**Background**

Factories that make cast metal door handles still deburr, grind and polish them by hand on belt machines. The work is dusty and tiring, and results vary. They need a robotic belt grinding and polishing cell that one operator loads.

**Goals**
- Take each casting through at least three grades of abrasive in one clamping.
- Run the 75 mm wide belts that customers stock, at 25 m/s or more.
- Reach hollows down to 60 mm radius.
- Hold a casting by its 20 mm round neck. The lever is 18.5 mm thick at its root, 21 mm from the neck's axis. Its end, 93 mm out, is pressed with up to 45 N and dragged with up to 27 N.
- Keep the pressing force within 10 N of its setting when the surface lies up to 10 mm off the taught path.
- Accept a dozen or more castings per load while work continues.
- Let one person change a belt within 3 minutes, without removing a wheel.
- Factory cost: about 60,000 euros.

**Constraints**
- 360 cells a year.
- With the robot at rest: 3.0 x 3.6 m of floor, 2.2 m high. Mass up to 1,800 kg, on a plain concrete floor.
- Payload 20 kg, gripper included; tool flange to ISO 9409-1-50-4-M6.
- Supply: 380 V three-phase, 22 kW installed; air at 6 bar.
- Site extraction: one 200 mm hose per grinding station, 2,100 m³/h each. Air must enter at 1.5 m/s or more.
- The site's fence gate, light curtain and remote stop plug in, and the cell must not run without them. Moving loading parts may push with at most 150 N.
- The maker is a machine builder with a plate and machining shop. A tool made for one piece must pay back within 1,000 cells, and skilled fitters are few.

# The design

**What the casting asks**

At the lever's end, 45 N of pressure and 27 N of drag combine to 52.5 N. At 93 mm that is 4.9 N m, which the grip must hold. The pressing force must also stay steady although castings and robot paths vary. These two demands shape the cell more than the payload does.

**Main choices**

| Question | Chosen | Alternative | Why it loses |
|---|---|---|---|
| What moves? | The arm carries the casting | The arm carries the grinder | One 4 kW belt motor weighs 29 kg; the payload is 20 kg |
| Where do the belts stand? | Two columns, two belts each, one above the other | Four single columns | Each column is 440 mm wide: 1,760 mm of frontage against 880, and two more hoods and hoses |
| What gives way? | The whole belt head | The contact wheel alone | Two belt runs at 200 N pull it with about 400 N, nine times the pressing force |
| Loading | Two sliding trays | Turntable | Two 334 x 570 mm trays end to end sweep a 1,190 mm circle; the table is 680 mm wide |
| Base | Hollow plate weldment | Concrete-filled | Filling 0.84 x 1.73 x 0.25 m adds about 870 kg and breaks the mass limit |
| Arm | Own castings round bought drives and controller | Complete bought arm | The cost aim favours own housings round bought drives at 360 a year, though this is not costed |

**A belt head that floats**

Motor, wheels and tensioner sit on a 50 x 100 mm aluminium arm and a 10 mm steel plate. The belt's pull therefore stays inside the head. The head rides on two rails in line and has 25 mm of travel. A 16 mm air cylinder pushes it out: 201 mm² gives 20 N per bar, so 2.25 bar gives 45 N.

The price is a moving mass of about 70 kg (estimate). The head follows contours and slow path errors, but not quick bumps: friction takes 6 of the 10 N allowed, and the other 4 move 70 kg at 0.06 m/s², so 10 mm from rest to rest takes about 0.8 s.

The motor turns at 2,900 rpm. Pulleys of 130 and 70 mm and a 100 mm drive wheel give 28 m/s. Rated torque of 13 N m becomes 13 x 70/130 / 0.05 = 140 N of belt pull. The belt wraps the drive wheel by at least 125°. With 200 N on the slack side and friction of 0.3, it can pass 200 x (e^0.655 - 1) = 185 N. The motor must turn so that the idler is on that slack side.

A 32 mm cylinder lifts the idler. It needs 200 x sin 37.4° + 46 N of weight = 167 N, which is 2.1 bar. A knob outside the column tilts the idler to track the belt while it runs.

The 280 mm contact wheel does the open surfaces. Three of the four heads also carry a 100 mm wheel below it for hollows: 51.5 mm radius over the belt.

**Dust and belt changes**

Each hood is open towards the arm; elsewhere only gaps remain, at the doors and round the floating motors and knobs. Its floor opens into the plinth, where a 200 mm spigot takes the extraction hose; a 120 x 95 mm window in the plinth's front lets in some air too. At the hood's throat, 0.58 m³/s through 0.26 x 1.17 m makes 1.9 m/s.

All wheels are overhung, so belts slide off sideways. The two doors shut on a short post standing between the upper and lower belt, clear of both.

**Six axes at 20 kg**

Wrist-centre reach is 100 + 620 + √(700² + 150²) = 1,436 mm. I place the load 80 mm beyond the flange with the arm stretched level. Link weights are estimates.

| Axis | Needs, N m | Rated, N m |
|---|---|---|
| J1 | 52.5 N x 1.69 m = 89 | 940 |
| J2 | 196 N x 1.59 m + 355 for links = 667 | 940 |
| J3 | 196 N x 0.974 m + 70 for links = 261 | 265 |
| J4, J5 | 196 N x 0.26 m + 3 = 54 | 70 |
| J6 | 52.5 N x 93 mm = 4.9 | 22 |

J1 and J2 each have the same drive: an 8 N m servo through 147:1, about 940 N m at 80% efficiency. J3 uses a 1 kW servo through 128:1, and its reducer sets the limit. These three reducers are hollow cycloidal units with their own main bearings. The wrist has strain wave units, 80:1, 80:1 and 50:1.

J3 is the tight axis. So the three wrist motors sit behind the elbow, and those of J5 and J6 drive through concentric shafts in the forearm. Two 1.5 kg motors at the wrist would cost 3 x 9.81 x 0.72 = 21 N m and put their plugs in the dust. The shafts couple the axes, so the controller must turn the J5 motor with J4, and the J6 motor with both.

Ten M12 screws join the upper arm to its reducer. At 40 kN each and friction of 0.15 they hold 10 x 40 x 0.072 x 0.15 = 4.3 kN m, against J2's peak of 2.4.

**Holding the neck**

The bought gripper gives 275 N a jaw. Each finger has a 90° vee, 24 mm long, and rubber pads beside the lever's root. Across the neck the grip holds 275 N x 24 mm = 6.6 N m; about it, 275 N x 21 mm = 5.8 N m. Both exceed 4.9, but at 6 x 4.9 / 5.8 = 5.1 bar the margin is gone, and the belt can throw the casting. So a safe grip is missed. To hold twice the load, a stronger gripper must give 2 x 4.9 / 0.021 = 467 N a jaw, its extra weight taken from the payload, with a piloted check valve at its port that holds its air if a hose fails.

**Trays and a common datum**

Each tray has 14 nests and slides out 450 mm while the arm works from the other. A 25 mm rodless cylinder at 2 bar pushes with 491 mm² x 0.2 = 98 N; at 3 bar it would be 147 N, only 3 under the limit.

Lifting a casting 183 mm clear with the tool upright puts the wrist centre 303 mm above the shoulder, where it reaches 100 + √(1,336² - 303²) = 1,401 mm from the waist. Two more nests would lie at 1,416 and 1,443 mm on the right tray, so the nest plate leaves them out. The farthest that remains is at 1,390 mm. One plate serves both trays.

One base carries the arm and both columns, and a slotted tie fixes the table to it after levelling. Seven of its eight feet are anchored; the eighth is out of a drill's reach. J1's peak loads the worst anchor with 2,400 x 1.18 / 7.0 = 0.40 kN; an anchor takes 20.

**Pieces and processes at 360 a year**

| Pieces | Material | Process | What it asks of the shape |
|---|---|---|---|
| Arm foot, turret | Cast iron | Sand casting, milling | Draft; stock on seats |
| Upper arm, elbow housing | A356 | Sand casting, milling | Upper arm: even 9 mm wall, core held through the hub openings |
| Wrist and hand housings, cheek | A356 | Investment casting, milling | Small shapes; stock on the machined faces |
| Motor cover | PC-ABS | Injection moulding | 4 mm wall, draft, rounded root; the only plastic moulding made for the arm |
| Forearm tube, collar | 6061 | Turning, drilling | Round sections |
| Spur gears | 16MnCr5 | Turning, hobbing, hardening, grinding | Keyed bores, except the idler's |
| Base, columns, table | S235, DC01 | Laser, sawing, bending, welding | Flat or folded blanks, sawn bar and tube |
| Cabinet, hoods | DC01, S235 | Laser, bending, welding | Flanges, relieved corners |
| Wheels | 6061, NBR tyres | Turning, vulcanising, truing | Bearing seat bored with the rim |
| Fingers | C45 | Milling | Stepped bar, upright vee |

The two stations are left- and right-hand builds of the same pieces. Flat parts are turned over, so one set of blanks serves both.

Servos, reducers, mitre gears, bearings, rails, cylinders, gripper, controller and switchgear are bought. Casting, moulding, vulcanising and hardening lie outside the maker's shop and need suppliers.

**Cables through the joints**

One harness runs from the foot through the three hollow reducers. Its loop at the elbow is exposed, in a braid. J1 twists it by 170° over 235 mm, or 723° a metre; the chosen wires bear 750. Only the gripper's two coiled hoses cross the wrist outside. They may not allow J6's full ±450°: the turn they do allow has to be worked out, and the coils lengthened or J6's range cut to it.

Every stop button and hood door opens the safety relay. It stops the arm, vents the trays and brakes the belts. After 3 s it removes the drives' torque, and only then can it release the hood doors. If a brake has failed or a belt has torn, a contact wheel can still turn then, so safe access is missed: the release must wait until a sensor on each contact wheel shows standstill. That run-down has to be measured and comes off the 3 minutes for a belt change. As the hoods are open towards the arm, the site's gate needs a lock that waits too. An empty guard socket prevents a reset.

**Assembly and service**

Weld, level and anchor the base. Bolt on the columns, then the heads, which are built aside complete with motors. Build the arm from the waist outward and crane it onto the riser plate, which is faced and reamed after welding. Add cabinet and table, wire, then close the covers. Facing the wrist's spacers, shimming its gears and clocking the rails still take a skilled fitter, whose hours must be estimated.

For service, a hatch clears coarse swarf from each plinth, a cover opens each column, and the arm's gear rooms have grease and drain ports.

**Check against the brief**

| Target | Verdict |
|---|---|
| Three grades, one clamping | To be tested: there are four belts, but the arm must fold to reach the rear pair, whose contact faces stand only 0.48 m from the waist's axis; its poses there have to be worked out before release |
| 75 mm belts, 25 m/s | Width and speed met: 28 m/s. Lengths open: 2,290, 2,520 and 2,580 mm; if customers, who must be asked, don't stock these, the wheels must move |
| 60 mm hollows | Wheel size met: 51.5 mm, on three belts; the arm's access to be tested |
| Grip | Missed: 5.8 N m against 4.9 at a full 6 bar, by calculation, but no margin at 5.1 bar, and a failed hose lets the casting go |
| Force within 10 N, 10 mm off path | Travel met: 25 mm. Force to be tested: friction about 6 N, plus the head's inertia, which limits the arm's feed; that speed must be calculated first |
| A dozen castings | Met by calculation: 14 a tray, the farthest nest centre 1,390 mm from the waist, against a reach of 1,401 with the casting lifted clear |
| Belt change | No wheel comes off; time to be tested with the run-down, also after a torn belt. Safe access missed: the hood doors can be released while a contact wheel still turns |
| Cost | Not costed: the parts list must be priced against 60,000 euros. Served by shared station pieces, plate weldments and the in-house arm |
| Tool payback in 1,000 cells | Not costed; the motor cover's mould and the casting tools must prove it |
| Size | Met: 2.62 x 3.23 x 1.93 m, against 3.0 x 3.6 x 2.2 |
| 1,800 kg | To be weighed; estimate 1,500 |
| 20 kg payload | To be tested: at standstill J3 has 4 N m spare, on estimated link weights; accelerating draws on its peak rating. The links must be weighed in the model; above 74 N m they call for a larger elbow reducer |
| Tool flange | Met: four M6 on 50 mm, 31.5 mm pilot |
| 380 V, 22 kW | Met, as the arm loads one belt at a time: 4 kW / 0.85 + 3 for the controller + 0.64 for the switchgear = 8.3, and three belts idle. All four at full load would take 22.5, over the limit |
| 6 bar air | Met for heads and trays, at 2.25 and 2 bar; the gripper has no margin at 5.1 |
| 1.5 m/s inflow | 1.9 calculated; to be measured, as the plinth's window and the gaps at doors and motors take a share; if that exceeds 0.12 m³/s, the window must shrink |
| Site guards | Sockets met: three in the reset chain. Gate lock missed: its socket lacks the wires |
| 150 N | To be tested with a full tray: 98 N at 2 bar leaves 52 N for the regulators' error and the moving tray's inertia |

**Next steps**

The model that follows has neither of these yet, and both hold up its release.

1. Choose the gripper and its check valve, then fit the adapter, fingers and taught paths to its size.
2. Find each standstill sensor a place out of the sparks and a way for its cable on the floating head, agree the gate's lock and plug with the buyer, and time the run-down.

design.py (build123d, millimetres) builds the pieces and their assembly, and ends with product, the parts list, where each made piece names the folder of its shop programs. Its other words: bodies: what moves as one, the first standing still; joins: how the copies of a body hold; joints: a tree, each at 0 in the pose drawn; couples: gears, screws, belts and cables; followers: pushed along until they touch; cables: drawn only; order: each copy with the way it comes from, and how far; show: about six seconds of the product at work; slings: cloth or cord fast to two bodies; yearly: how many are made in a year; spec: the ratings, loads, sizes and flows of such a product; drives: what moves each axis; tools: tool points with their payload; harnesses: wires and cables with their ends, holds and runs, cut to length. Part 1 of 7:

FILE: design.py
"""Robotic belt grinding and polishing cell: six-axis arm, two twin-belt stations, twin-tray table and control cabinet."""
import math
from bisect import bisect
from contextlib import contextmanager
from functools import cache
from itertools import accumulate
from types import SimpleNamespace as Sizes

from build123d import *


X, Y, Z = Vector(1, 0, 0), Vector(0, 1, 0), Vector(0, 0, 1)
CUT = Mode.SUBTRACT
PITCH = {3: 0.5, 4: 0.7, 5: 0.8, 6: 1.0, 8: 1.25, 10: 1.5, 12: 1.75, 16: 2.0, 20: 2.5}
CLEAR = {3: 3.4, 4: 4.5, 5: 5.5, 6: 6.6, 8: 9, 10: 11, 12: 13.5, 16: 17.5}
HEAD = {3: 5.5, 4: 7, 5: 8.5, 6: 10, 8: 13, 10: 16, 12: 18, 16: 24}
COUNTERBORE = {4: 8, 5: 10, 6: 11, 8: 15, 10: 18, 12: 20, 16: 32}
CLINCH = {4: (5.4, 7.9, 2), 6: (8.7, 11, 4)}
DRILL_POINT, PRESS, SLIP, LEAD_IN = 140, 0.02, 0.04, 0.6
EDGE_BREAK, CAST_EDGE_BREAK = 0.3, 0.5  # on cut edges that a hand meets: large sheets are brushed, small ones tumbled, milled faces chamfered
SHRINK_FIT = 0.03  # P7, for turning outer rings in aluminium: the wheels are warmed to take their C4 bearings
AXLE_PLAY = 0.02  # g6: the axles stand still, so the inner rings slide on
BOND = 0.03  # play for the retaining compound that holds the arm's keyed gears, and its bearings in warm aluminium

STEEL, SHEET, SHAFT, GEAR = "mild steel S235", "steel DC01", "steel C45", "case-hardening steel 16MnCr5"
ALU, CAST_ALU, IRON = "aluminium 6061-T6", "aluminium A356", "cast iron"
YELLOW, WHITE, BLUE, SLATE = "#fbd70a paint", "#eceef3 paint", "#1d3f73 paint", "#4d6489 paint"
GREY, DARK, BLACK = "#606b7e paint", "#2c303b paint", "#15161a plastic"
RED, GREEN, NAVY = "#e01b1b plastic", "#10b070 plastic", "#2b3850 plastic"

# Base
DECK_Z, DECK_T, WALL_T = 320, 12, 6
BASE_X, BASE_Y = (-350, 500), (960, 2700)
WING_X, WING_Y = (500, 1360), (1450, 1930)
SILL_Z, SILL_T, SILL_W, SILL_LIP = 36, 20, 80, 12
SILL_YS = (BASE_Y[0] + SILL_W / 2 - SILL_LIP, 1690, BASE_Y[1] - SILL_W / 2 + SILL_LIP)
LEVELLER_XS, LEVELLER_PAD, ANCHOR_OUT = (-318, 365), 8, 62
TIE_X, TIE_Z, TIE_T, TIE_BOLT_ZS = (415, 485), (66, 206), 6, (111, 161)
RISER, RISER_T, RISER_STOCK = 420, 18, 20

# Arm: axes, and the angles in which it stands
ARM_AT = (-150, 1420, DECK_Z + RISER_T)
SHOULDER_X, SHOULDER_Z, UPPER_ARM, ELBOW_OFFSET, FOREARM = 100, 470, 620, 150, 700
LEAN_BACK, FOREARM_DOWN, WRIST_ROLL, WRIST_BEND = 32, 32, 48, 103

# Servos and reducers. Lengths of a cycloidal drive count from its output face.
BIG_SERVO = Sizes(square=100, flange=12, stator=115, brake=35, cap=84, encoder=35, pilot=95, way=50, shaft=16, reach=44, key=5, pcd=115, screw=8)
MID_SERVO = Sizes(square=80, flange=9, stator=90, brake=30, cap=76, encoder=28, pilot=70, way=36, shaft=14, reach=33, key=5, pcd=90, screw=6)
SMALL_SERVO = Sizes(square=60, flange=7, stator=75, brake=30, cap=54, encoder=24, pilot=50, shaft=14, reach=30, key=5, pcd=70, screw=4)
CAP_SOCKETS = {"power": (18, (0, 12)), "encoder": (14, (0, -14))}
MAIN = Sizes(case=250, hub=196, length=75, spigot=206, pilot=100, sleeve=62, key=10, pipe=48, seal=62, module=2, teeth=(72, 18), offset=90, gear=(82, 102),
             chamber=160, seat=125, hub_pcd=144, count=10, hub_screw=12, case_pcd=228, case_screw=8, pipe_pcd=84, ratio=36.75, servo=BIG_SERVO)
CLOSER_SCREWS = (135, 180, 225)
ELBOW = Sizes(case=182, hub=140, length=58, spigot=148, pilot=80, sleeve=48, key=8, pipe=36, seal=47, module=1.5, teeth=(70, 20), offset=67.5, gear=(64, 78),
              chamber=116, seat=96, hub_pcd=106, count=6, hub_screw=10, case_pcd=166, case_screw=6, pipe_pcd=66, ratio=36.57, servo=MID_SERVO)
ROLL = Sizes(case=142, hub=110, length=50, spigot=96, pilot=50, case_pcd=128, hub_pcd=70, count=8, bore=24, shaft=30, reach=40, seat=8, ratio=80)
BEND = Sizes(case=107, hub=80, length=42, spigot=66, pilot=30, case_pcd=95, hub_pcd=62, count=8, bore=0, shaft=20, reach=15, seat=11, ratio=80)
TURN = Sizes(case=93, hub=68, length=40, spigot=60, pilot=20, case_pcd=81, hub_pcd=52, count=6, bore=0, shaft=10, reach=25.5, seat=7.5, ratio=50)
SPIGOT, SEAL_T, HUB_WALL, GREASE_THREADS = 4, 7, 20, (6, 8)
O_CORD, O_DEPTH, O_GROOVE = 1.5, 1.15, (6, 8)  # squeezed 20%, groove 74% full

# Foot and turret
FOOT, FOOT_T, FOOT_H, FOOT_BOX, FOOT_BACK, FOOT_WALL, FOOT_BOLTS = 340, 26, 150, 200, -235, 10, 275
PORT, PORT_Z, PORT_SCREWS, PORT_T = (150, 88), 76, (162, 108), 5
SOCKETS = {"power": Sizes(at=(0, 23), screws=(130, 32), window=(112, 35)), "signal": Sizes(at=(-34, -23), screws=(70, 32), window=(52, 35))}  # shells 24B and 6B
AIR_AT, BATTERY_AT, BATTERY_SCREWS = (15, -23), (50, -23), [(-21, 0), (21, 0)]
TRANSPORT_HOLES = [(x, z) for x in (-48, 48) for z in (14, 114)]
PEG_X, PEG_H, PEG_SPIGOT, PEG_COLLAR, EAR_T = 175, 48, 24, 4, 28
TURRET_PINS, FOOT_DOWELS = [(-60, -130), (-60, 130)], [(155, -112), (-155, 112)]
TURRET_Z, TURRET_D, SHOULDER_D, TURRET_FACE = FOOT_H + MAIN.length, 310, 280, -75
SHOULDER_Y, SHOULDER_MOTOR = TURRET_FACE + MAIN.seat, Vector(-0.6, 0, -0.8)
TURRET_WEB = [(-135, 250), (-158, 279), (-187, 343), (-170, 482), (-24, 540), (100, 560), (229, 416), (158, 262), (130, 250)]
COVER_RIM = [(-156, 281), (120, 281), (192, 388), (192, 556), (-5, 556), (-24, 539), (-169, 481), (-186, 343)]
COVER_DOME = [(-140, 305), (105, 305), (162, 400), (162, 532), (-20, 532), (-158, 474), (-163, 345)]
COVER_SCREWS = [(-148, 293), (-85, 293), (-22, 293), (42, 293), (108, 293), (147, 348), (178, 400), (178, 468), (135, 544), (72, 544), (10, 544), (-173, 385), (-175, 343)]
COVER_MIDDLE, COVER_DEPTH, COVER_WALL, COVER_FLANGE, COVER_ROOT = 420, 200, 4, 5, 2
CABLE_HOLE, CABLE_HOLE_D, FOOT_POST, WAIST_POST, COVER_POST, ELBOW_POST = (-40, 356), 48, (-130, -32), (16, 310), (10, 505), (35, 160)

# Upper arm: rows of x along it, y from and to, z from and to, fullness, parting
ARM_ROWS = [(-120, 72, 200, -120, 120, 5, 0), (20, 74, 202, -117, 121, 5, 0), (70, 84, 206, -98, 116, 5, 0), (130, 104, 210, -74, 98, 5, 0), (200, 121, 214, -63, 75, 5, 0),
            (300, 122, 214, -66, 68, 5, 0), (420, 121, 212, -72, 68, 5, 0), (520, 116, 208, -79, 78, 5, 0), (600, 112, 204, -93, 93, 5, 0), (715, 112, 204, -95, 95, 5, 0)]
ARM_ENDS, ARM_WALL, ARM_BACK, ELBOW_Y = (120, 95), 9, 216, ELBOW.seat
ARM_HUBS = [Sizes(x=0, face=SHOULDER_Y, drive=MAIN, mouth=174, boss=206, pcd=190), Sizes(x=UPPER_ARM, face=ELBOW_Y, drive=ELBOW, mouth=130, boss=162, pcd=146)]
ARM_PADS, PAD, PAD_HOLES, ARM_LUG, ARM_LUG_TIP = [(300, 117), (470, 112)], 72, 50, (200, 150), -90

# Elbow housing and forearm, along the forearm from the elbow axis
ELBOW_D, ELBOW_MOTOR_ANGLE, GEARBOX, GEARBOX_W, GEARBOX_Z, GEAR_ROOM, ELBOW_SINK = 190, 20, 70, 148, (86, 230), 40, 6.5
HAUNCH, HAUNCH_T, NECK_ROOT = [(-32, 88), (-32, 62, 20), (-3, 43, 14), (71, 70), (64, 100), (4, 100)], 35, 5  # braces the gearbox on the drum
MOTOR_SEAT = [(-110, -110), (135, -110), (135, 100), (-2, 50), (-26, 66, 20), (-26, 110), (-110, 110)]  # milled round the haunch
MOTOR_PLATE_T, WRIST_OFFSET, WRIST_MODULE, WRIST_FACE = 8, 45, 1, 8
WRIST_GEARS = {"J4": Sizes(angle=90, teeth=(45, 45), at=30), "J5": Sizes(angle=210, teeth=(45, 45), at=19.5), "J6": Sizes(angle=330, teeth=(45, 45), at=3)}
PINION_FROM, PINION_ROOM, WHEEL_ROOM = 3, 52, 66
PLATE_SCREWS, VALVE_SCREWS = [(-44, 52), (44, 52), (-62, 20), (62, 20), (0, -48)], [(-14, 100), (14, 100)]
PLATE_DOWELS = [(-48, 32), (48, 32)]
COLLAR_AT, COLLAR_D, COLLAR_L, COLLAR_FLOOR, COLLAR_BORE, COLLAR_PCD = GEARBOX + ROLL.length, 124, 50, 14, 84, 113
TUBE_D, TUBE_NECK, TUBE_BORE, TUBE_STEP, TUBE_FLANGE = 98, 84, 72, 480, 10
HOSE_CLIPS, HOSE_D, VALVE_PORTS = (222, 468), 4, [(0, 16), (0, 42)]

# Wrist and hand, from the wrist centre
WRIST_BACK, WRIST_RING, WRIST_D, WRIST_PCD, WRIST_SEAT, WRIST_SIDE, WRIST_FLOOR, BEND_RANGE = -137, -104, 104, 92, -36, 33, 24, 140
BIG_MITRE = Sizes(module=1.5, teeth=28, face=7.5, toe=17, hub=28, back=32, bore=20, key_at=27.5)
SMALL_MITRE = Sizes(module=1.25, teeth=20, face=5.5, toe=9.5, hub=18, back=17, bore=10, key_at=13.3)
SHAFT_TUBE, SHAFT_BORE, SHAFT_ROD, NEEDLE_D, NEEDLE_SEAT, KEY, KEY_L, KEY_SUNK = 20, 12, 10, 14, 24, 3, 7, 1.8
THRUST_T, SHAFT_END, MITRE_WAY, SPACER = 5.5, 2.2, 45, (12.8, SHAFT_ROD + 0.1)
TUBE_ENDS = (WRIST_GEARS["J6"].at + WRIST_FACE + THRUST_T, FOREARM - SMALL_MITRE.back - THRUST_T)
SHIM_T, ROD_ROOM = 1, (16, 2)
ROD_ENDS = (WRIST_GEARS["J6"].at - SHIM_T - SHAFT_END, FOREARM - SMALL_MITRE.toe + SHAFT_END)
CROSS_BEARINGS, SIDE_BEARING = (26, 37), 35
TRAIN_MODULE, TRAIN_TEETH, TRAIN_STEP, TRAIN_Y, TRAIN_ROOM = 1.25, 36, 45, 45, 51
HAND_SIDE, HAND_FLOOR, HAND_R, HAND_CONE, HAND_FACE, HAND_D, HAND_BARREL, HAND_PAD, HAND_PAD_X = (34, 56), 44, 34, (86, 109), 125, 94, 50, -48, 98
TRAIN_SCREWS = [(x, z) for x, side in ((-10, 28), (TRAIN_STEP, 30), (2 * TRAIN_STEP + 10, 28)) for z in (-side, side)]
CHEEK_D, CHEEK_H, CHEEK_BORE, CHEEK_SCREWS = 122, 40, 111, [(HAND_PAD_X + x, z) for x in (-11, 9) for z in (-11, 11)]
CHEEK_ROOM, CHEEK_DOWELS = HAND_PAD - WRIST_SEAT + BEND.length, [(HAND_PAD_X - 1, z) for z in (-15, 15)]
FLANGE_D, FLANGE_T, TOOL_PCD, TOOL_PILOT = 63, 13, 50, 31.5  # ISO 9409-1-50-4-M6
FLANGE_SINK = (9, 6)  # close round the hub screws' heads, so the locating rim stays whole
ADAPTER_D, ADAPTER_T, GRIPPER, GRIPPER_SCREWS, JAW_X, JAW_STROKE = 66, 10, (80, 42, 44), [(0, -26), (0, 26)], 19, 8
FINGER, FINGER_SCREWS, GRIPPER_PORTS = Sizes(foot=31, tip=8, sole=6, height=34, wide=26, pad=3), [(JAW_X + 14, 0), (JAW_X + 25, 0)], [(-7, 12), (7, 12)]
VEE, TOE = Sizes(face=11, apex=20, root=6.5, length=24), Sizes(seat=18, wide=56, pad=14)  # across from the tool's axis with the jaws open
BEARINGS = {"6800": (10, 12.9, 19, 5), "6804": (20, 23.8, 32, 7), "6806": (30, 33.8, 42, 7), "6204": (20, 28.6, 47, 14), "6205": (25, 33.6, 52, 15)}
CIRCLIPS = {10: (9.6, 1, 13), 20: (19, 1.2, 25), 25: (23.9, 1.2, 31)}  # DIN 471: groove, thickness, outside
BORE_CIRCLIPS = {47: (49.5, 1.75, 42.5), 52: (55, 2, 47.6)}  # DIN 472: groove, thickness, inside
WASHERS = {6: (12, 1.6), 8: (16, 1.6), 10: (20, 2), 12: (24, 2.5), 16: (30, 3)}  # ISO 7089

# Belt stations: a runs back from the column's front, b across from the hood's face. They are a left-hand and a right-hand build of the same pieces.
STATIONS = [Sizes(name="right", origin=Vector(750, 1450, 0), a=X, b=Y, drops=(328, 0)), Sizes(name="rear", origin=Vector(36, 2090, 0), a=Y, b=X, drops=(328, 285))]
HOOD_L, HOOD_Z, HOOD_RADII, HOOD_T, HOOD_THROAT = 790, (610, 1785), (130, 180), 2, 118
HOOD_BARS, BAR, BAR_L = [(200, HOOD_Z[1], Z), (500, HOOD_Z[1], Z), (HOOD_L, 1480, X), (HOOD_L, 900, X)], 20, 150
DOOR_A, DOOR_Z, DOOR_SPLIT, DOOR_GAP, DOOR_HINGES, HOOD_LOCK = (232, 688), (734, 1691), 471, 3, (868, 1393), (519, 1172)
MULLION, MULLION_Z, MULLION_POST_Z, MULLION_SCREWS = 25, (1145, 1255), 1220, [(-6, 0), (6, 0)]
DOOR_SWITCH_Z, DOOR_SWITCH_SCREWS = 1200, [(0, -36), (0, 36)]
RIB, RIB_A, RIB_Z = (30, 20), 100, (1035, 1450)
CHUTE, LINER_END = ((130, 555), 166), 600
COLUMN_B, COLUMN_L, SIDE_T, FAR_T, FRONT_T, FRONT_B = (260, 440), 710, 8, 5, 6, 236
PLINTH_B, PLINTH_L, PLINTH_Z, DUST_PORT, DUST_D, DUST_WALL, DUST_L = 40, 570, 388, (152, 499), 200, 3, 70
PLINTH_WINDOW, HATCH, HATCH_AT = (160, 510), (320, 130), (340, 485)
SERVICE, SERVICE_AT, COLUMN_CABLE, COLUMN_TIES = (300, 960), (220, 1180), (350, 450), [("upper", 345, 1060), ("lower", 385, 700)]
SOLE_T, STUD_L, SOLES, SOLE_BOLTS = 15, 45, [(a, b, way) for a, way in ((36, -1), (PLINTH_L - 66, 1)) for b in (90, 390)], [(55, -24), (55, 24)]
HEAD_Z, BELT_B, BELT_W, BELT_T, WHEEL_W, GAUGE_B, GAUGE_Z, KNOB_BELOW = (1505, 925), 120, 75, 1.5, 80, 337, (1507, 950), 70
CONTACT, DRIVE_WHEEL, IDLER, MOTOR = (-156, 0, 280), (670, -40, 100), (500, 90, 100), (570, -195, 130)  # a, height over the head, diameter
RIM_D, SMALL_D, HANG_ANGLE, HANG_T, HANG_LOCK, AXLE_SLEEVE, PULLEY_B, PULLEY_W = 250, 100, 11, 12, 34, 30, 178, 36
WHEEL_POCKET, AXLE_SPIGOT, DRIVE_PULLEY, DRIVE_SEAT, CORE_D = (84, 222, 62), 20, 70, -67, 76
FLOAT_A, FLOAT_B, FLOAT_H, FLOAT_RAIL, FLOAT_CARS, FLOAT_STROKE = (-215, 250), (180, 230), 100, (12, 292), (76, 196), 25
REAR_GUIDE, HEAD_T, HEAD_LAP, LAP_SCREWS = 492, 10, 100, (64, 68)
HEAD_B = FLOAT_B[1] - HEAD_T
HEAD_EDGE = [(215, -130, 20), (418, -130, 20), (418, -262), (722, -262), (722, 28), (540, 28), (500, -20), (400, -20), (385, -36), (FLOAT_A[1], -36, 12)]
CONE_AT, CONE_H, CONE_TAB, CONE_SCREWS = (-284, 25), 42, 8, [(-200, 0), (-180, 0)]
RAM_A, RAM_B, RAM_W, RAM_SCREWS = 295, 200, 26, [(-21, -35), (21, -35)]
TENSION_A, TENSION_RANGE, TENSION_TOP, TENSION_BODY, TENSION_SCREWS, SLIDE_SCREWS = 450, (-30, 20), -18, (44, 100, 95), [(a, up) for a in (-21.5, 21.5) for up in (-80, -15)], [(-25, 10), (25, 10)]
SLIDE_T, SLIDE_FOOT, YOKE_T, YOKE_W, PIVOT_UP, PIVOT_PIN, PIVOT_BLOCK, PIVOT_SCREWS = 20, -76, 20, 44, 28, 12, (20, 60, 32), [(0, -20), (0, 20)]  # from the idler's axis
TRACK_AT, TRACK_TURNS, TRACK_STUD, TRACK_STEM, TRACK_CLIP = (-80, -36), 1.5, 32, 250, 7.3
TENSION_GAUGE, HOSE_HOLE, SENSOR_HOLE = (560, 130), (300, -200), (260, 1130)
REGULATOR_NECK, REGULATOR_L, REGULATOR_PORTS = 28, 45, {"gauge": 14, "out": 0, "in": -14}
DISTRIBUTOR_AT, DISTRIBUTOR_SCREWS = (150, 1180), [(-38, 0), (38, 0)]
MOTOR_D, MOTOR_L, MOTOR_PCD, MOUNT, MOUNT_T, MOUNT_SCREWS = 196, 275, 130, (304, 150), 8, (276, 100)  # IEC B14 face
RAIL_W, RAIL_H, RAIL_PITCH, CAR_H, CAR_SCREWS = 20, 17.5, 120, 30, [(-18, -16), (18, 16), (-18, 16), (18, -16)]

# Table: x from its middle
TABLE_X, TABLE_W, TABLE_Y, TABLE_Z, TABLE_T, TOP_T = 735, 680, (60, 860), (22, 603), 3, 6
SOFFIT_Z, SOFFIT_Y, LUG, JACK_SCREW = 500, -290, 40, (30, 30)
FASCIA = [(-290, 533), (-350, 533), (-350, 572), (-316, 628), (-292, 628)]
BUTTON_GROUPS, BUTTON_PITCH, BUTTON_HOLE, BUTTON_PLATE = (-138, 138), 76, 22.5, (160, 50)
TRAY_XS, TRAY_W, TRAY_L, TRAY_Y, TRAY_T, TRAY_STROKE = (-170, 170), 334, 570, 585, 12, 450
TRAY_RAILS, TRAY_RAIL, TRAY_CARS = (-110, 110), (-165, 855), (-180, 180)
RODLESS, RODLESS_SCREWS, SLIDER_SCREWS = (40, 680), [(0, 48), (0, 672)], [(0, -30), (0, 30)]
NEST, NEST_Y, NEST_T, NEST_SCREWS, HANDLE_AT = (300, 400), 80, 5, (276, 376), (-92, 186)
TANK_AT, TANK_SCREWS, MANIFOLD_AT, MANIFOLD_SCREWS, TABLE_PORT = (0, 250), (300, 226), (-120, 600), [(-84, 0), (84, 0)], (-200, 150)
DUMP_AT, DUMP_SCREWS = (-26, 0, 36), [(0, -34), (0, 34)]
HATCHWAY, HATCHWAY_HINGES, HATCHWAY_LOCK, DRAIN_AT, LUG_DOWEL = ((130, 760), (90, 500)), (160, 430), 40, (400, 56), (0, 12)
AIR_UNIT_AT, AIR_UNIT_SCREWS, SWITCH_AT, SWITCH_SCREWS = (120, 440), [(-25, 62), (25, 62)], (820, 575), [(-10, 0), (10, 0)]

# Cabinet: x from its left side, y from the doors' face
CABINET_X, CABINET_W, CABINET_D, CABINET_Z, CABINET_SPLIT = -1053, 730, 520, (80, 1740), 1233
SHELL_T, DECKING_T, SHELL_Y, LOCK_LIP, HINGE_LIP, DOOR_DEPTH, HINGE_AT, HINGE_IN = 2, 3, 25, 18, 42, 18, 11, 110
DOOR_SWING = 126  # a cabinet door's flange then meets its hinge blocks
SEAL_X, SEAL_IN, SEAL_Y, GASKET = (LOCK_LIP, CABINET_W - HINGE_LIP), 18, 6, (8, 6)  # squeezed by a third
CABINET_DOORS = {"lower": (CABINET_Z[0] + 1, CABINET_SPLIT - 2), "upper": (CABINET_SPLIT + 6, CABINET_Z[1])}
LOCKS, LOCK_SCREWS, LOCK_DEPTH = {"lower": (34, 650), "upper": (57, 1482)}, [(0, -24), (0, 40)], 27.6
CAM_W, SHORT_CAM, CAM_RAMP = 18, 25, (0.6, 27)  # the ramp's height at the edge, and its angle
WINDOW, WINDOW_AT = (508, 397), (373, 1485)
CONTROLLER, CONTROLLER_AT, CONTROLLER_SCREWS = (510, 330, 405), (367, 50, 1285), (540, 240)
PENDANT_AT, SCREEN_AT, SCREEN_SCREWS = (437, 1450), (350, 1078), (204, 120)
DOOR_BUTTONS, TOWER_AT, TOWER_SCREWS = [(521, 1146), (521, 1080), (521, 1017)], (193, 80), [(0, -19), (0, 19)]
EYES, ROOF_GLAND = [(x, y) for x in (38, 698) for y in (60, 485)], (110, 440)
DATA_GLAND, MOTOR_GLAND, CONDUIT_GLAND, ENTRY_AT, ENTRY_PITCH = (12, 6), (16, 8.5), (25, 15.8), (420, 390), 34  # thread and cable
FLOOR_ENTRIES = {name: (MOTOR_GLAND if name.endswith(("lower", "upper")) else CONDUIT_GLAND, (ENTRY_AT[0] + k * ENTRY_PITCH, ENTRY_AT[1]))
                 for k, name in enumerate(("rear lower", "rear sensors", "rear upper", "right lower", "right sensors", "right upper", "table"))}
SHELF_ENTRIES = {"controller": (MOTOR_GLAND, (102, 471)), "network": (DATA_GLAND, (382, 477)), "stops": (MOTOR_GLAND, (430, 475)), "tower": (DATA_GLAND, (580, 478))}
REAR_OPENING, ARM_CABLES, ARM_CABLE_Z = ((85, 645), (1290, 1690)), {"power": (250, 22), "signal": (345, 11)}, 1334
VENTS, VENT, VENT_SCREWS, ISOLATOR_AT = [(270, 1090), (270, 250)], 250, (226, 226), (220, 800)
BACKPLATE, BACKPLATE_Z, BACKPLATE_Y, BACKPLATE_T, BACKPLATE_SCREWS = (660, 1040), 660, 495, 3, (620, 1000)
DIN_ROWS, DIN_SPANS = (1110, 860), ((52, 502), (70, 620))
INVERTERS, INVERTER_SCREWS = [(x, 520) for x in (115, 260, 405, 550)], [(0, -116), (0, 116)]
BOARD, BOARD_AT, BOARD_SCREWS, BOARD_LIFT = (100, 70), (575, 1125), (90, 60), 10
DUCT, DUCT_PITCH, DUCT_X, DUCT_ZS, RISING_DUCT = (560, 60, 70), 75, 355, (960, 735), (665, 810)
STRAP_X, STRAP_Y, STRAP_RISE, STRAPS = 655, 75, 110, {"lower": 400, "upper": 1410}
GUARD_SOCKETS, GUARD_THREAD = {"gate": (155, 112), "curtain": (200, 112), "remote stop": (245, 112)}, 16
BIG_GLAND, SMALL_GLAND, MAINS_GLAND, EARTH_AT = (32, 21), (20, 9), (380, 112), (220, 660)


# ---------------------------------------------------------------- Parts list and features

PIECES, MAKERS, DRAWING = {}, {}, []


def piece(name, **entry):
    """Enters a piece in the parts list. Its function keeps the piece's hole table and turned profile for the programs."""
    def enter(build):
        @cache
        def make():
            DRAWING.append(make)
            part = build()
            DRAWING.pop()
            taps = [{"male": False, "d": h.tap, "pitch": PITCH[h.tap], "from": h.at, "to": h.at + h.along * h.depth} for h in make.holes if h.tap]
            if taps and "bought" in entry:
                entry["threads"] = entry.get("threads", []) + taps
            return part
        make.name, make.entry, make.holes, make.grooves, make.lead_ins, make.as_cut = name, entry, [], [], [], None
        PIECES[name], MAKERS[name] = entry, make
        return make
    return enter


def made(name, material, finish, folder=None, **more):
    return piece(name, folder=folder or name.lower().replace(" ", "_"), material=material, finish=finish, **more)


def bought(name, article, finish, grams=None, **more):
    return piece(name, bought=article, finish=finish, **({"grams": grams} if grams else {}), **more)


def thread(d, pitch, z0, z1, male=True):
    return [{"male": male, "d": d, "pitch": pitch, "from": [0, 0, z0], "to": [0, 0, z1]}]


def on(origin=(0, 0, 0), z=Z, x=None):
    return Plane(origin=origin, z_dir=z, x_dir=x if x is not None else Y if abs(z.X) > 0.9 else X)


def level(z):
    return Plane.XY.offset(z)


def front(y):
    """The plane at y with x to the right and z up; its normal is -y."""
    return on((0, y, 0), -Y)


def polar(r, angle):
    return r * math.cos(math.radians(angle)), r * math.sin(math.radians(angle))


def circle(pcd, count, first=None):
    return [polar(pcd / 2, (180 / count if first is None else first) + k * 360 / count) for k in range(count)]


def corners(w, h, x=0, y=0):
    return [(x - w / 2, y - h / 2), (x + w / 2, y - h / 2), (x + w / 2, y + h / 2), (x - w / 2, y + h / 2)]


def outline(points, r=0):
    """A polygon; a third number in a point is that corner's own radius."""
    with BuildSketch() as sketch:
        area = sum(a[0] * b[1] - a[1] * b[0] for a, b in zip(points, [*points[1:], points[0]]))
        Polygon(*[p[:2] for p in (points if area > 0 else points[::-1])], align=None)
        for p in points:
            if radius := (p[2] if len(p) > 2 else r):
                fillet(sketch.vertices().sort_by_distance((*p[:2], 0))[0], radius)
    return sketch.sketch


def oblong(w, h, r=0, at=((0, 0),)):
    with BuildSketch() as sketch:
        with Locations(*at):
            if 2 * r >= min(w, h):
                SlotOverall(max(w, h), min(w, h), rotation=90 * (h > w))
            elif r:
                RectangleRounded(w, h, r)
            else:
                Rectangle(w, h)
    return sketch.sketch


def pad(sketch, z0, z1, plane=Plane.XY, mode=Mode.ADD, draft=0):
    extrude(plane.offset(z0) * sketch, abs(z1 - z0), dir=plane.z_dir * math.copysign(1, z1 - z0), taper=draft, mode=mode)


def block(x0, x1, y0, y1, z0, z1, mode=Mode.ADD):
    with Locations((x0, y0, z0)):
        Box(x1 - x0, y1 - y0, z1 - z0, align=Align.MIN, mode=mode)


def boss(d, z0, z1, plane=Plane.XY, at=((0, 0),), mode=Mode.ADD):
    with Locations(*[plane.location * Pos(x, y, (z0 + z1) / 2) for x, y in at]):
        Cylinder(d / 2, abs(z1 - z0), mode=mode)


def bore(d, z0, z1, plane=Plane.XY, at=((0, 0),)):
    boss(d, z0, z1, plane, at, CUT)


def spun(profile, plane=Plane.XY, mode=Mode.ADD):
    """Revolves (diameter, height[, corner radius]) about the plane's normal."""
    section_plane = Plane(origin=plane.origin, x_dir=plane.x_dir, z_dir=-plane.y_dir)
    revolve(section_plane * outline([(p[0] / 2, *p[1:]) for p in profile]), Axis(plane.origin, plane.z_dir), mode=mode)


def fitting_bore(d, z0, z1, plane=Plane.XY, at=((0, 0),)):
    """A bore that locates something, with a lead-in at its mouth z0."""
    bore(d, z0, z1, plane, at)
    for x, y in at:
        mouth = on(plane.from_local_coords((x, y, z0)), plane.z_dir * math.copysign(1, z0 - z1), plane.x_dir)
        spun([(0, 0), (d + 2 * LEAD_IN, 0), (d - 2 * LEAD_IN, -2 * LEAD_IN), (0, -2 * LEAD_IN)], mouth, CUT)
        DRAWING[-1].lead_ins.append(Sizes(d=d, at=mouth.origin, out=mouth.z_dir, depth=abs(z1 - z0)))


def turned(outside, inside=(), edge=0.5):
    """A lathe piece along z from steps (diameter, from, to), with a lead-in chamfer on every outer edge."""
    rim = [(d / 2, z) for d, *ends in outside for z in ends]
    hole = [(d / 2, z) for d, *ends in inside for z in ends] or [(0, rim[0][1]), (0, rim[-1][1])]
    sharp, profile = [Vector(p) for p in rim + hole[::-1]], []
    for a, b, c in zip([sharp[-1], *sharp], sharp, [*sharp[1:], sharp[0]]):
        convex = (b - a).cross(c - b).Z > 0 and b.X > 0
        profile += [b + (a - b).normalized() * edge, b + (c - b).normalized() * edge] if convex else [b]
    DRAWING[-1].profile = [(round(2 * p.X, 3), round(p.Y, 3)) for p in profile]
    spun(DRAWING[-1].profile)


def grooved(root, mouth, z0, z1):
    spun([(root, z0), (mouth, z0), (mouth, z1), (root, z1)], mode=CUT)
    DRAWING[-1].grooves.append(Sizes(d=root, mouth=mouth, z0=z0, z1=z1))


def circlip_groove(d, z, way):
    """To DIN 471, from the face at z that the ring holds."""
    root, t, _ = CIRCLIPS[d]
    grooved(root, d + 1, *sorted((z, z + way * (t + 0.1))))


def hole_table(plane, at, d, depth, **kind):
    along = plane.z_dir * -math.copysign(1, depth)
    DRAWING[-1].holes += [Sizes(**{"tap": 0, "through": False, "flat": False, "ream": False, **kind}, at=plane.from_local_coords(p), along=along, d=d, depth=abs(depth)) for p in at]
    bore(d, 0, -depth, plane, at)


def drill_point(plane, at, d, depth):
    bore(d, 0, -depth, plane, at)
    with Locations(*[plane.location * Pos(x, y, -depth) * Rot(180 * (depth > 0), 0, 0) for x, y in at]):
        Cone(d / 2, 0, d / 2 / math.tan(math.radians(DRILL_POINT / 2)), align=(Align.CENTER, Align.CENTER, Align.MIN), mode=CUT)


def drilled(plane, at, d, depth, ream=False):
    """Through holes from the plane against its normal; a negative depth goes with it."""
    hole_table(plane, at, d, depth, through=True, ream=ream)


def sunk(plane, at, d, depth):
    hole_table(plane, at, d, depth, flat=True)


def counterbored(plane, at, m, depth, sink):
    drilled(plane, at, CLEAR[m], depth)
    sunk(plane, at, COUNTERBORE[m], sink)


def tapped(plane, at, m, depth, through=False):
    hole_table(plane, at, m, depth, tap=m, through=through)
    if not through:
        drill_point(plane, at, m - PITCH[m], depth + math.copysign(2 * PITCH[m], depth))


def dowel_holes(plane, at, d, depth):
    hole_table(plane, at, d, depth, ream=True)
    drill_point(plane, at, d - 0.3, depth + math.copysign(2, depth))


def grease_ports(casting):
    for k, (plane, depth) in enumerate(GREASE_PORTS[casting]):
        m = GREASE_THREADS[k % 2]
        if depth < 2 * m:
            tapped(plane, [(0, 0)], m, depth, through=True)
        else:
            drilled(plane, [(0, 0)], m - PITCH[m], depth)
            hole_table(plane, [(0, 0)], m, 8, tap=m)


def keyway_top(d, key):
    return d / 2 + {3: 1.4, 5: 2.3, 8: 3.3, 10: 3.3}[key]


def tooth_gap(module, teeth):
    """The gap after the tooth on +x: involute, 20 degrees, with 0.08 module of backlash."""
    r = module * teeth / 2
    base, root, tip = r * math.cos(math.radians(20)), r - 1.25 * module, r + 1.05 * module
    involute = lambda radius: math.tan(a := math.acos(min(1, base / radius))) - a
    half = lambda radius: math.degrees((math.pi / 2 - 0.08) * module / (2 * r) + involute(r) - involute(radius))
    radii = (max(root, base), r, tip)
    with BuildSketch() as gap:
        with BuildLine():
            near, far = [polar(q, half(q)) for q in radii], [polar(q, 360 / teeth - half(q)) for q in radii]
            ThreePointArc(*near)
            ThreePointArc(*far)
            Polyline(near[2], polar(tip + module, 180 / teeth), far[2])
            Polyline(near[0], *([polar(root, half(root)), polar(root, 360 / teeth - half(root))] if root < base else []), far[0])
        make_face()
    return gap.face()


def toothed(module, teeth, z0, z1):
    gap = tooth_gap(module, teeth)
    pad(Sketch([Rot(0, 0, k * 360 / teeth) * gap for k in range(teeth)]), z0, z1, mode=CUT)
    DRAWING[-1].teeth = Sizes(module=module, count=teeth, z0=z0, z1=z1, backlash=0.08 * module)


def spur_gear(module, teeth, width, hole, key=0, hub=0, hub_d=22):
    with BuildPart() as p:
        turned([(module * (teeth + 2), 0, width), *([(hub_d, width, width + hub)] if hub else [])], [(hole + BOND, 0, width + hub)], 0.3)
        toothed(module, teeth, 0, width)
        if key:
            block(0, keyway_top(hole, key), -key / 2, key / 2, 0, width + hub, CUT)
        DRAWING[-1].hub = Sizes(d=hole + BOND, length=width + hub, key=key, top=key and keyway_top(hole, key))
    return p.part


def fitted_key(d, key, z0, z1):
    """The key that comes in a bought shaft."""
    block(d / 2 - 2, keyway_top(d, key) - 0.2, -key / 2, key / 2, z0, z1)


def key_seats(d, heights):
    pad(oblong(KEY, KEY_L, KEY / 2, [(0, z) for z in heights]), d / 2 - KEY_SUNK, d, on(z=X), CUT)
    DRAWING[-1].key_seats = Sizes(d=d, heights=heights)


def plate(sketch, t, holes=(), taps=(), windows=()):
    """A flat piece on z = 0 with cut holes (d, places), tapped holes (size, places) and windows."""
    with BuildPart() as p:
        pad(sketch, 0, t)
        for window in windows:
            pad(window, 0, t, mode=CUT)
        for d, at in holes:
            bore(d, 0, t, at=at) if d >= t else drilled(level(t), at, d, t)
        for m, at in taps:
            tapped(level(t), at, m, t, through=True)
    return p.part


def folded(path, t, z0, z1, plane=Plane.XY):
    """Sheet of thickness t to the left of a path; bends have the inner radius t, 1.5 t from 3 mm up, or a point's third number."""
    points = [Vector(p[:2]) for p in path]
    ways = [(b - a).normalized() for a, b in zip(points, points[1:])]
    near, far = [], []
    for given, p, a, b in zip(path, points, [ways[0], *ways], [*ways, ways[-1]]):
        turn, r = a.cross(b).Z, given[2] if len(given) > 2 else t * (1 if t < 3 else 1.5)
        q = p + Z.cross(a + b) * (t / (1 + a.dot(b)))
        near.append((p.X, p.Y, (r + t * (turn > 0)) * (abs(turn) > 1e-6)))
        far.append((q.X, q.Y, (r + t * (turn < 0)) * (abs(turn) > 1e-6)))
    pad(outline(near + far[::-1]), z0, z1, plane)


def pan(w, h, t, sides, ends):
    """A sheet on z = 0, centred, with four flanges folded up and relieved corners."""
    relief = 2 * t + 1
    folded([(-w / 2, sides), (-w / 2, 0), (w / 2, 0), (w / 2, sides)], t, relief - h / 2, h / 2 - relief, front(0))
    folded([(-h / 2, ends), (-h / 2, 0), (h / 2, 0), (h / 2, ends)], t, relief - w / 2, w / 2 - relief, on(z=X))


def deburred(sheet):
    """A flat or bent sheet with both arrises of its outline and windows broken. Round holes stay sharp, for threads and clinch nuts."""
    DRAWING[-1].as_cut = sheet
    with BuildPart() as p:
        add(sheet)
        beside, skin, arrises = {}, list(p.faces().sort_by(SortBy.AREA)[-2:]), []
        for face in p.faces():
            for edge in face.edges():
                beside.setdefault(edge, []).append(face)
        for face in skin:
            for edge in face.edges():
                other = next(f for f in beside[edge] if f != face)
                if other.normal_at(edge @ 0.5).dot(face.normal_at(edge @ 0.5)) < 0.9:
                    arrises.append(edge)
                elif other not in skin:
                    skin.append(other)
        chamfer([edge for edge in arrises if not edge.is_closed], EDGE_BREAK)
    return p.part


def cross_section(x, y0, y1, z0, z1, n, mid, slope):
    """The outline across x: n is 2 for an ellipse and 6 for nearly square. Both halves lean in from mid by the draft."""
    y, half, edges = (y0 + y1) / 2, (y1 - y0) / 2, []
    for high in (z1 - mid, z0 - mid):
        lean = min(slope * abs(high), 0.6 * half)
        turns = [k * math.pi / 400 for k in range(401)]
        rise = [abs(math.sin(t)) ** (2 / n) if 0 < k < 400 else 0 for k, t in enumerate(turns)]
        fine = [Vector(x, y + (half - lean * r) * math.copysign(abs(math.cos(t)) ** (2 / n), math.cos(t)), mid + high * r) for t, r in zip(turns, rise)]
        run = [0, *accumulate((b - a).length for a, b in zip(fine, fine[1:]))]
        spots = [(bisect(run, s := run[-1] * k / 12) - 1, s) for k in range(1, 12)]
        points = [fine[0], *(fine[i] + (fine[i + 1] - fine[i]) * ((s - run[i]) / (run[i + 1] - run[i])) for i, s in spots), fine[-1]]
        ways = [Vector(0, -lean, way * high).normalized() * (run[-1] / 12) for way in (1, -1)]
        edges.append(Edge.make_spline(points, ways, parameters=list(range(13)), scale=False))
    return Wire(edges)


def barrel_end(row, depth):
    x, y0, y1, z0, z1, n, mid = row
    return [(x + depth * (1 - math.sqrt(1 - f * f)), y0, y1, mid + (z0 - mid) * f, mid + (z1 - mid) * f, n, mid) for f in (0.12, 0.2, 0.3, 0.4, 0.5, 0.6, 0.7, 0.8, 0.87, 0.93, 0.97, 0.99, 1)]


def even_rows(rows, count=40):
    """Rows at even steps, on curves that pass through the given ones and never overshoot them."""
    steps = [math.hypot(b[0] - a[0], max(abs(v - u) for u, v in zip(a[1:5], b[1:5]))) for a, b in zip(rows, rows[1:])]
    rates = [[(v - u) / h for u, v in zip(a, b)] for a, b, h in zip(rows, rows[1:], steps)]
    slopes = [rates[0], *([2 * p * q / (p + q) if p * q > 0 else 0 for p, q in zip(a, b)] for a, b in zip(rates, rates[1:])), rates[-1]]
    out = []
    for i in range(count):
        s, k = i * sum(steps) / (count - 1), 0
        while k < len(steps) - 1 and s > steps[k]:
            s, k = s - steps[k], k + 1
        t, h = s / steps[k], steps[k]
        out.append([(1 + 2 * t) * (1 - t) ** 2 * a + t * (1 - t) ** 2 * h * p + t * t * (3 - 2 * t) * b + t * t * (t - 1) * h * q for a, b, p, q in zip(rows[k], rows[k + 1], slopes[k], slopes[k + 1])])
    return out


def sculpted(rows, start, end, wall=0, draft=1.5):
    """A smooth link through rows, closed by a barrel of radius start and end; with wall, the room inside it."""
    near = lambda rows: [(rows[max(k - 1, 0)], rows[min(k + 1, len(rows) - 1)]) for k in range(len(rows))]
    rows = [(r[0], *(r[i] + wall * math.hypot(1, (b[i] - a[i]) / (b[0] - a[0])) * (1 if i % 2 else -1) for i in range(1, 5)), *r[5:]) for r, (a, b) in zip(rows, near(rows))]
    rows = even_rows(barrel_end((rows[0][0] + wall, *rows[0][1:]), start - wall) + rows[1:-1] + barrel_end((rows[-1][0] - wall, *rows[-1][1:]), wall - end)[::-1])
    steep = [min(math.hypot(1, max(abs(b[1] - a[1]), abs(b[2] - a[2])) / (b[0] - a[0])), 4) for a, b in near(rows)]
    return Solid.make_loft([cross_section(*r, math.tan(math.radians(draft)) * s) for r, s in zip(rows, steep)])


# ---------------------------------------------------------------- Standard parts

@cache
def screw(m, length, button=False):
    @bought(f"{'Button screw' if button else 'Screw'} M{m}x{length}", f"{'ISO7380' if button else 'ISO4762'} M{m}x{length}", "zinc steel" if button else "blackened steel")
    def make_screw():
        top = 0.55 * m if button else m
        head = [(1.9 * m, 0), (1.9 * m, 0.08 * m), (1.7 * m, 0.22 * m), (0.8 * m, top)] if button else [(HEAD[m], 0), (HEAD[m], 0.9 * m), (0.9 * HEAD[m], top)]
        with BuildPart() as p:
            spun([(0, -length), (m - 0.8, -length), (m, 0.4 - length), (m, 0), *head, (0, top)])
            pad(outline(circle((0.68 if button else 0.92) * m, 6)), top / 2, top, mode=CUT)
        return p.part
    return make_screw


@cache
def clinch_nut(m):
    @bought(f"Clinch nut M{m}", f"CLINCH M{m}", "zinc steel")
    def make_clinch_nut():
        shank, d, high = CLINCH[m]
        with BuildPart() as p:
            spun([(m, -0.9), (shank, -0.9), (shank, 0), (d, 0), (d, high), (m, high)])
        return p.part
    return make_clinch_nut


def ring(d, hole, t):
    with BuildPart() as p:
        boss(d, 0, t)
        bore(hole, 0, t)
    return p.part


@cache
def washered_screw(m, length):
    """Its origin is under the washer."""
    d, t = WASHERS[m]

    @bought(f"Washered screw M{m}x{length}", f"socket head screw M{m} x {length} with captive hardened washer", "zinc steel", material=STEEL, threads=thread(m, PITCH[m], 0, t - length))
    def make_screw():
        with BuildPart() as p:
            spun([(0, t - length), (m - 0.8, t - length), (m, t + 0.4 - length), (m, 0), (d, 0), (d, t), (HEAD[m], t), (HEAD[m], t + 0.9 * m), (0.9 * HEAD[m], t + m), (0, t + m)])
            pad(outline(circle(0.92 * m, 6)), t + m / 2, t + m, mode=CUT)
        return p.part
    return make_screw


@cache
def dowel(d, length):
    @bought(f"Dowel {d}x{length}", f"ISO2338 {d}x{length}", "steel")
    def make_dowel():
        with BuildPart() as p:
            turned([(d, 0, length)], edge=d / 10)
        return p.part
    return make_dowel


def split_ring(d, hole, t, gap):
    with BuildPart() as p:
        add(ring(d, hole, t))
        block(0, d, -gap / 2, gap / 2, 0, t, CUT)
    return p.part


@cache
def circlip(d):
    root, t, outside = CIRCLIPS[d]
    return bought(f"Circlip {d}", f"retaining ring DIN 471 {d} x {t}", "blackened steel", material="spring steel")(lambda: split_ring(outside, root, t, d / 8))


@cache
def bore_circlip(d):
    root, t, inside = BORE_CIRCLIPS[d]
    return bought(f"Bore circlip {d}", f"retaining ring DIN 472 {d} x {t}", "blackened steel", material="spring steel")(lambda: split_ring(root, inside, t, 10))


@cache
def bearing(number):
    hole, split, d, t = BEARINGS[number]
    article = f"BEARING {number}" if number == "6800" else f"sealed ball bearing {number}-2RS{'L C4 with low-friction seals' * (number == '6205')}, {hole} x {d} x {t}"

    @bought(f"Inner ring {number}", article, "steel")
    def make_inner_ring():
        with BuildPart() as p:
            boss(split, 0, t)
            boss(split + 1, 0.35 * t, 0.65 * t)
            bore(hole - PRESS / 2 * (number != "6205"), 0, t)
        return p.part

    @bought(f"Outer ring {number}", article, "steel")
    def make_outer_ring():
        with BuildPart() as p:
            boss(d, 0, t)
            bore(split + 0.1, 0, t)
            bore(split + 1.1, 0.35 * t - 0.03, 0.65 * t + 0.03)
        return p.part
    return make_inner_ring, make_outer_ring


# ---------------------------------------------------------------- Arm: bought drives

def servo_section(s):
    return outline([(x * a, y * b) for x, y, flip in ((1, 1, 1), (-1, 1, -1), (-1, -1, 1), (1, -1, -1)) for a, b in ((s.square / 2, s.square / 5), (s.square / 5, s.square / 2))[::flip]])


def servo(name, s, article, kilos, paint="black paint", cap=RED):
    """The four parts of a servo: its flange is on z = 0, its shaft points to -z and its power and encoder sockets to +x, on the smallest to +z."""
    @bought(f"{name} stator", article, paint, kilos * 580)
    def make_stator():
        with BuildPart() as p:
            pad(oblong(s.square, s.square, s.square / 12), 0, s.flange)
            pad(servo_section(s), s.flange, s.stator)
            boss(s.pilot - SLIP, -3, 0)
            if s is not SMALL_SERVO:
                boss(18, 0, s.square / 2 + 6, on((0, 0, s.stator - 16), X))
            bore(s.square / 2 + 1, s.flange, s.stator - 8)
            bore(s.shaft + 0.1, -3, s.stator)
            bore(CLEAR[s.screw], 0, s.flange, at=circle(s.pcd, 4))
        return p.part

    @bought(f"{name} rotor", article, "steel", kilos * 240)
    def make_rotor():
        with BuildPart() as p:
            boss(s.shaft, -s.reach, s.stator + s.brake + 8)
            boss(s.square / 2, s.flange + 1, s.stator - 9)
            fitted_key(s.shaft, s.key, 1 - s.reach, 16 - s.reach)
        return p.part

    @bought(f"{name} brake", article, paint, kilos * 140)
    def make_brake():
        with BuildPart() as p:
            pad(servo_section(s), s.stator, s.stator + s.brake)
            bore(s.shaft + 1, s.stator, s.stator + s.brake)
        return p.part

    @bought(f"{name} encoder", article, cap, kilos * 40)
    def make_encoder():
        z = s.stator + s.brake
        with BuildPart() as p:
            spun([(0, z), (s.cap, z), (s.cap - 3, z + s.encoder, 6), (0, z + s.encoder)])
            bore(s.shaft + 1, z, z + 10)
            if s is SMALL_SERVO:
                for d, at in CAP_SOCKETS.values():
                    boss(d, z + s.encoder - 3, z + s.encoder + 6, at=[at])
            else:
                boss(14, s.cap / 4, s.cap / 2 + 4, on((0, 0, z + 12), X))
        return p.part
    s.parts = make_stator, make_rotor, make_brake, make_encoder


servo("Main servo", BIG_SERVO, "AC servo motor 2.5 kW, 8 N m, 5000 rpm, 200 V 11 A, flange 100, robot shaft 16, with 24 V spring brake and absolute encoder, M23 5+PE power and M12 encoder sockets", 7)
servo("Elbow servo", MID_SERVO, "AC servo motor 1 kW, 3.2 N m, 5000 rpm, 200 V 5 A, flange 80, robot shaft 14, with 24 V spring brake and absolute encoder, M17 6+PE power and M12 encoder sockets", 3.2, YELLOW, YELLOW)
servo("Wrist servo", SMALL_SERVO, "AC servo motor 400 W, 1.27 N m, 6000 rpm, 200 V 2.6 A, with 24 V spring brake and absolute encoder, M17 6+PE power and M12 encoder sockets", 1.5)


def case_screws(drive):
    """Sixteen places round a cycloidal reducer, less the four under the motor; the large one has three more between them, opposite the motor."""
    return circle(drive.case_pcd, 16)[2:-2] + [polar(drive.case_pcd / 2, angle) for angle in CLOSER_SCREWS] * (drive is MAIN)


def cycloidal(name, d, article, kilos):
    """Case, output hub and input sleeve of a hollow cycloidal reducer with its own main bearings, and the seal of its pipe."""
    @bought(f"{name} case", article, "black paint", kilos * 400)
    def make_case():
        with BuildPart() as p:
            turned([(d.case, 2, d.length), (d.spigot - SLIP, d.length, d.length + SPIGOT)], [(d.hub + 0.2, 2, d.length + SPIGOT)], 1)
            bore(d.hub + 8.2, 19.95, 32.05)
            tapped(level(d.length), case_screws(d), d.case_screw, 24)
            if d is MAIN:
                counterbored(level(2), circle(d.case_pcd, 8), 10, 2 - d.length, -39)
        return p.part

    @bought(f"{name} hub", article, "steel", kilos * 560)
    def make_hub():
        with BuildPart() as p:
            turned([(d.pilot - SLIP, -SPIGOT, 0), (d.hub, 0, d.length)], [(d.pipe + 0.1, -SPIGOT, 12), (d.sleeve + 6.2, 12, d.length)])
            spun([(d.hub, 20), (d.hub + 8, 20), (d.hub + 8, 32), (d.hub, 32)])
            bore(d.sleeve + 12.2, 19.9, 28.1)
            tapped(level(0), hub_screws(d), d.hub_screw, -24)
            tapped(level(-SPIGOT), circle(d.pipe_pcd, 4), 4, -10)
        return p.part

    @bought(f"{name} sleeve", article, "steel", kilos * 40)
    def make_sleeve():
        with BuildPart() as p:
            turned([(d.sleeve + 6, 13, d.gear[0]), (d.sleeve, *d.gear)], [(d.pipe + 3, 13, d.gear[1])])
            spun([(d.sleeve, 20), (d.sleeve + 12, 20), (d.sleeve + 12, 28), (d.sleeve, 28)])
            fitted_key(d.sleeve, d.key, d.gear[0], d.gear[1] - 1)
        return p.part

    @bought(f"{name} seal", f"shaft seal {d.pipe} x {d.seal} x {SEAL_T}", "black rubber", material="rubber NBR")
    def make_seal():
        with BuildPart() as p:
            spun([(d.seal + 0.2, 0), (d.seal + 0.2, SEAL_T), (d.pipe + 2, SEAL_T), (d.pipe - 0.4, 2), (d.pipe - 0.4, 1), (d.pipe + 3, 1), (d.pipe + 5, 5), (d.seal - 3, 5), (d.seal - 3, 0)])
        return p.part

    @bought(f"{name} O-ring", f"ORING {d.pipe - 3}x{O_CORD}", "black rubber")
    def make_o_ring():
        with BuildPart() as p:
            Torus(d.pipe / 2 - O_DEPTH + O_CORD / 2 - 0.15, O_CORD / 2)
        return p.part
    d.parts, d.oil_seal, d.o_ring = (make_case, make_hub, make_sleeve), make_seal, make_o_ring


cycloidal("Main reducer", MAIN, "hollow cycloidal reducer RV-100C, 36.75:1, 980 N m", 19.5)
cycloidal("Elbow reducer", ELBOW, "hollow cycloidal reducer RV-27C, 36.57:1, 265 N m", 8.5)

def strain_wave(name, d, article, kilos, paint):
    """Case, output hub and wave generator of a sealed strain wave unit with its cross roller bearing; it is mounted on z = 0."""
    @bought(f"{name} case", article, paint, kilos * 560)
    def make_case():
        with BuildPart() as p:
            turned([(d.spigot - SLIP, -3, 0), (d.case, 0, d.length - 2)], [(d.shaft + 4.1, -3, 14), (d.hub + 0.2, 14, d.length - 2)])
            bore(d.hub + 4.2, 14, 18.05)
            bore(d.shaft + 8.2, 3.95, 8.05)
            drilled(level(d.length), wave_screws(d), CLEAR[5], d.length)
            bore(9.4, 20, d.length, at=wave_screws(d))
        return p.part

    @bought(f"{name} hub", article, "steel", kilos * 380)
    def make_hub():
        with BuildPart() as p:
            turned([(d.hub, 14.2, d.length), (d.pilot - SLIP, d.length, d.length + 3)])
            boss(d.hub + 4, 14.2, 18)
            bore(d.shaft + 4.2, 14, d.length + 3 if d.bore else 26)
            tapped(level(d.length), hub_screws(d), 5, 12)
        return p.part

    @bought(f"{name} generator", article, "steel", kilos * 60)
    def make_generator():
        with BuildPart() as p:
            turned([(d.shaft, -d.reach, d.seat - d.reach), (d.shaft + 4, d.seat - d.reach, 25)], [(d.bore, -d.reach, 25)], 0.3)
            spun([(d.shaft + 4, 4), (d.shaft + 8, 4), (d.shaft + 8, 8), (d.shaft + 4, 8)])
            fitted_key(d.shaft, KEY, 0.5 - d.reach, d.seat - d.reach)
        return p.part
    d.parts = make_case, make_hub, make_generator


def wave_screws(d):
    """Round a strain wave unit's case; the roll reducer's leaves out the one over the elbow's motor."""
    return circle(d.case_pcd, 10, -90)[1:] if d is ROLL else circle(d.case_pcd, d.count)


def hub_screws(d):
    return circle(d.hub_pcd, 4, 22.5) if d is TURN else circle(d.hub_pcd, d.count)


# Level, with 20 kg on the flange, the forearm bends the roll reducer's bearing with 205 N m, and with 540 at J3's peak
strain_wave("Roll reducer", ROLL, "hollow strain wave reducer, size 32, 80:1, 118 N m, cross roller bearing for a moment of 580 N m", 3.4, "black paint")
strain_wave("Bend reducer", BEND, "strain wave reducer, size 25, 80:1, 82 N m", 1.6, YELLOW)
strain_wave("Flange reducer", TURN, "strain wave reducer, size 20, 50:1, 33 N m", 1.0, YELLOW)


def mitre_gear(g):
    """One of a matched pair; the apex of its pitch cone is the origin, and a tooth stands on +x."""
    cone = g.module * g.teeth / math.sqrt(2)
    toe = 1 - g.face / cone
    heel = lambda high, k=1: (k * (cone + high) * math.sqrt(2), k * (cone - high) / math.sqrt(2))
    tip, root, hole = g.module, -1.5 * g.module, g.bore + BOND
    with BuildPart() as p:
        spun([(hole, g.toe), (2 * (toe * g.module * g.teeth - g.toe), g.toe), heel(tip, toe), heel(tip), heel(root), (g.hub, heel(root)[1]), (g.hub, g.back), (hole, g.back)])
        gap = Pos(-cone, 0) * Rot(0, 0, -180 / (g.teeth * math.sqrt(2))) * tooth_gap(g.module, g.teeth * math.sqrt(2))
        ends = [on((X + Z).normalized() * cone * k, X + Z, X - Z) * scale(gap, k, about=(0, 0, 0), mode=Mode.PRIVATE) for k in (toe - 0.1, 1.1)]
        cutter = Solid.make_loft([end.wire() for end in ends], ruled=True)
        add([Rot(0, 0, (k + 0.5) * 360 / g.teeth) * cutter for k in range(g.teeth)], mode=CUT)
        block(0, keyway_top(g.bore, KEY), -KEY / 2, KEY / 2, g.toe, g.back, CUT)
    return p.part


@bought("Bend mitre gear", "hardened and lapped straight mitre gear, module 1.5, 28 teeth", "steel", 60)
def make_bend_mitre_gear():
    return mitre_gear(BIG_MITRE)


@bought("Flange mitre gear", "hardened and lapped straight mitre gear, module 1.25, 20 teeth", "steel", 16)
def make_flange_mitre_gear():
    return mitre_gear(SMALL_MITRE)


@bought("Key", f"parallel key DIN 6885 A {KEY} x {KEY} x {KEY_L}", "steel")
def make_key():
    return plate(oblong(KEY + PRESS, KEY_L, KEY), KEY)


@bought("Needle bearing", "drawn cup needle bearing HK1010", "steel")
def make_needle_bearing():
    return ring(NEEDLE_D + 2 * PRESS, SHAFT_ROD + SLIP, 10)


@bought("Steady bush", "PTFE-lined bronze plain bush 10 x 12 x 20", "bronze", material="bronze")
def make_steady_bush():
    """Halves the flange shaft's span, which lifts its whirling speed from 3000 to 12000 rpm; it runs at 4600."""
    return ring(SHAFT_BORE - SLIP, SHAFT_ROD + 0.1, 20)


THRUST = "thrust ball bearing F10-18M, 10 x 18 x 5.5"


@bought("Thrust race", THRUST, "steel", 3)
def make_thrust_race():
    """The shaft washer with its balls. Rated 2.4 kN; the mitre pushes with 15 N, and 50 at its peak."""
    return ring(17.8, SHAFT_ROD + SLIP, THRUST_T - 1.5 - SLIP)


@bought("Thrust seat", THRUST, "steel", 2)
def make_thrust_seat():
    return ring(18, SHAFT_ROD + 0.2, 1.5)


@bought("Shim pack", "shim rings DIN 988 10 x 16, a pack of 0.2 to 2.0 in steps of 0.05", "steel", material="spring steel")
def make_shim_pack():
    """Chosen with a feeler gauge while the rod is drawn back onto its front thrust bearing: it takes up the stack's 0.8 either way, and leaves 0.05 to 0.1 of end play."""
    return ring(16, SHAFT_ROD + 0.1, SHIM_T)


@bought("Grease nipple", "grease nipple DIN 71412 A M6", "zinc steel", 3, threads=thread(6, 1, 0, -5))
def make_grease_nipple():
    with BuildPart() as p:
        spun([(0, -5), (6, -5), (6, 3), (4.5, 4), (4.5, 6), (6.5, 7.5), (4, 10), (0, 10)])
        pad(outline(circle(8, 6)), 0.5, 3.5)
    return p.part


@bought("Drain plug", "hexagon socket sealing plug M8", "blackened steel", 2, threads=thread(8, 1.25, 0, -6))
def make_drain_plug():
    with BuildPart() as p:
        turned([(8, -6, 0)], edge=0.4)
        pad(outline(circle(4.6, 6)), -3, 0, mode=CUT)
    return p.part


# ---------------------------------------------------------------- Arm: castings. A blank is the shape as cast, with stock on the faces to be machined.

WAIST_PLANE = on((0, 0, FOOT_H), Z, -X)
SHOULDER_PLANE = on((SHOULDER_X, SHOULDER_Y, SHOULDER_Z), -Y, SHOULDER_MOTOR)
ELBOW_PLANE = front(ELBOW_Y).rotated((0, -ELBOW_MOTOR_ANGLE, 0))
ROLL_PLANE = on((0, 0, ELBOW_OFFSET), X)
GEARBOX_BACK = on(ROLL_PLANE.origin, -X, -Y)
PORT_PLANE = on((FOOT_BACK, 0, PORT_Z), -X)
SIDE = on(z=Y)


def radial(plane, d, angle, z):
    """The plane that touches a drum about the plane's normal."""
    out = plane.x_dir.rotate(Axis((0, 0, 0), plane.z_dir), angle)
    return on(plane.offset(z).origin + out * d / 2, out, plane.z_dir)


# Each gear room's inlet, then its outlet, which is opened to flush and vent it: where the hole starts, and its length. Only the turret's show
GREASE_PORTS = {"Turret": [(on((10, 92, TURRET_Z + 43.5)), 39), (radial(WAIST_PLANE, TURRET_D, 76, MAIN.length + 14), 76),
                           (on((SHOULDER_X, TURRET_FACE, SHOULDER_Z + 96), -Y), 45), (radial(SHOULDER_PLANE, SHOULDER_D, 112.5, MAIN.length + 17), 61)],
                "Elbow housing": [(on(ELBOW_PLANE.from_local_coords((-8, side, ELBOW.seat)), -Y), 15) for side in (44, -44)] + [(on((25, 0, GEARBOX_Z[1])), 10), (on((12, GEARBOX_W / 2, 127.5), Y), 10)],
                "Wrist housing": [(radial(SIDE, 81.5, angle, 8), 9) for angle in (60, -60)],
                "Hand housing": [(on((22, 50, HAND_R)), 9), (on((2 * TRAIN_STEP - HAND_BARREL / 2, 0, 0), -X), 10)]}
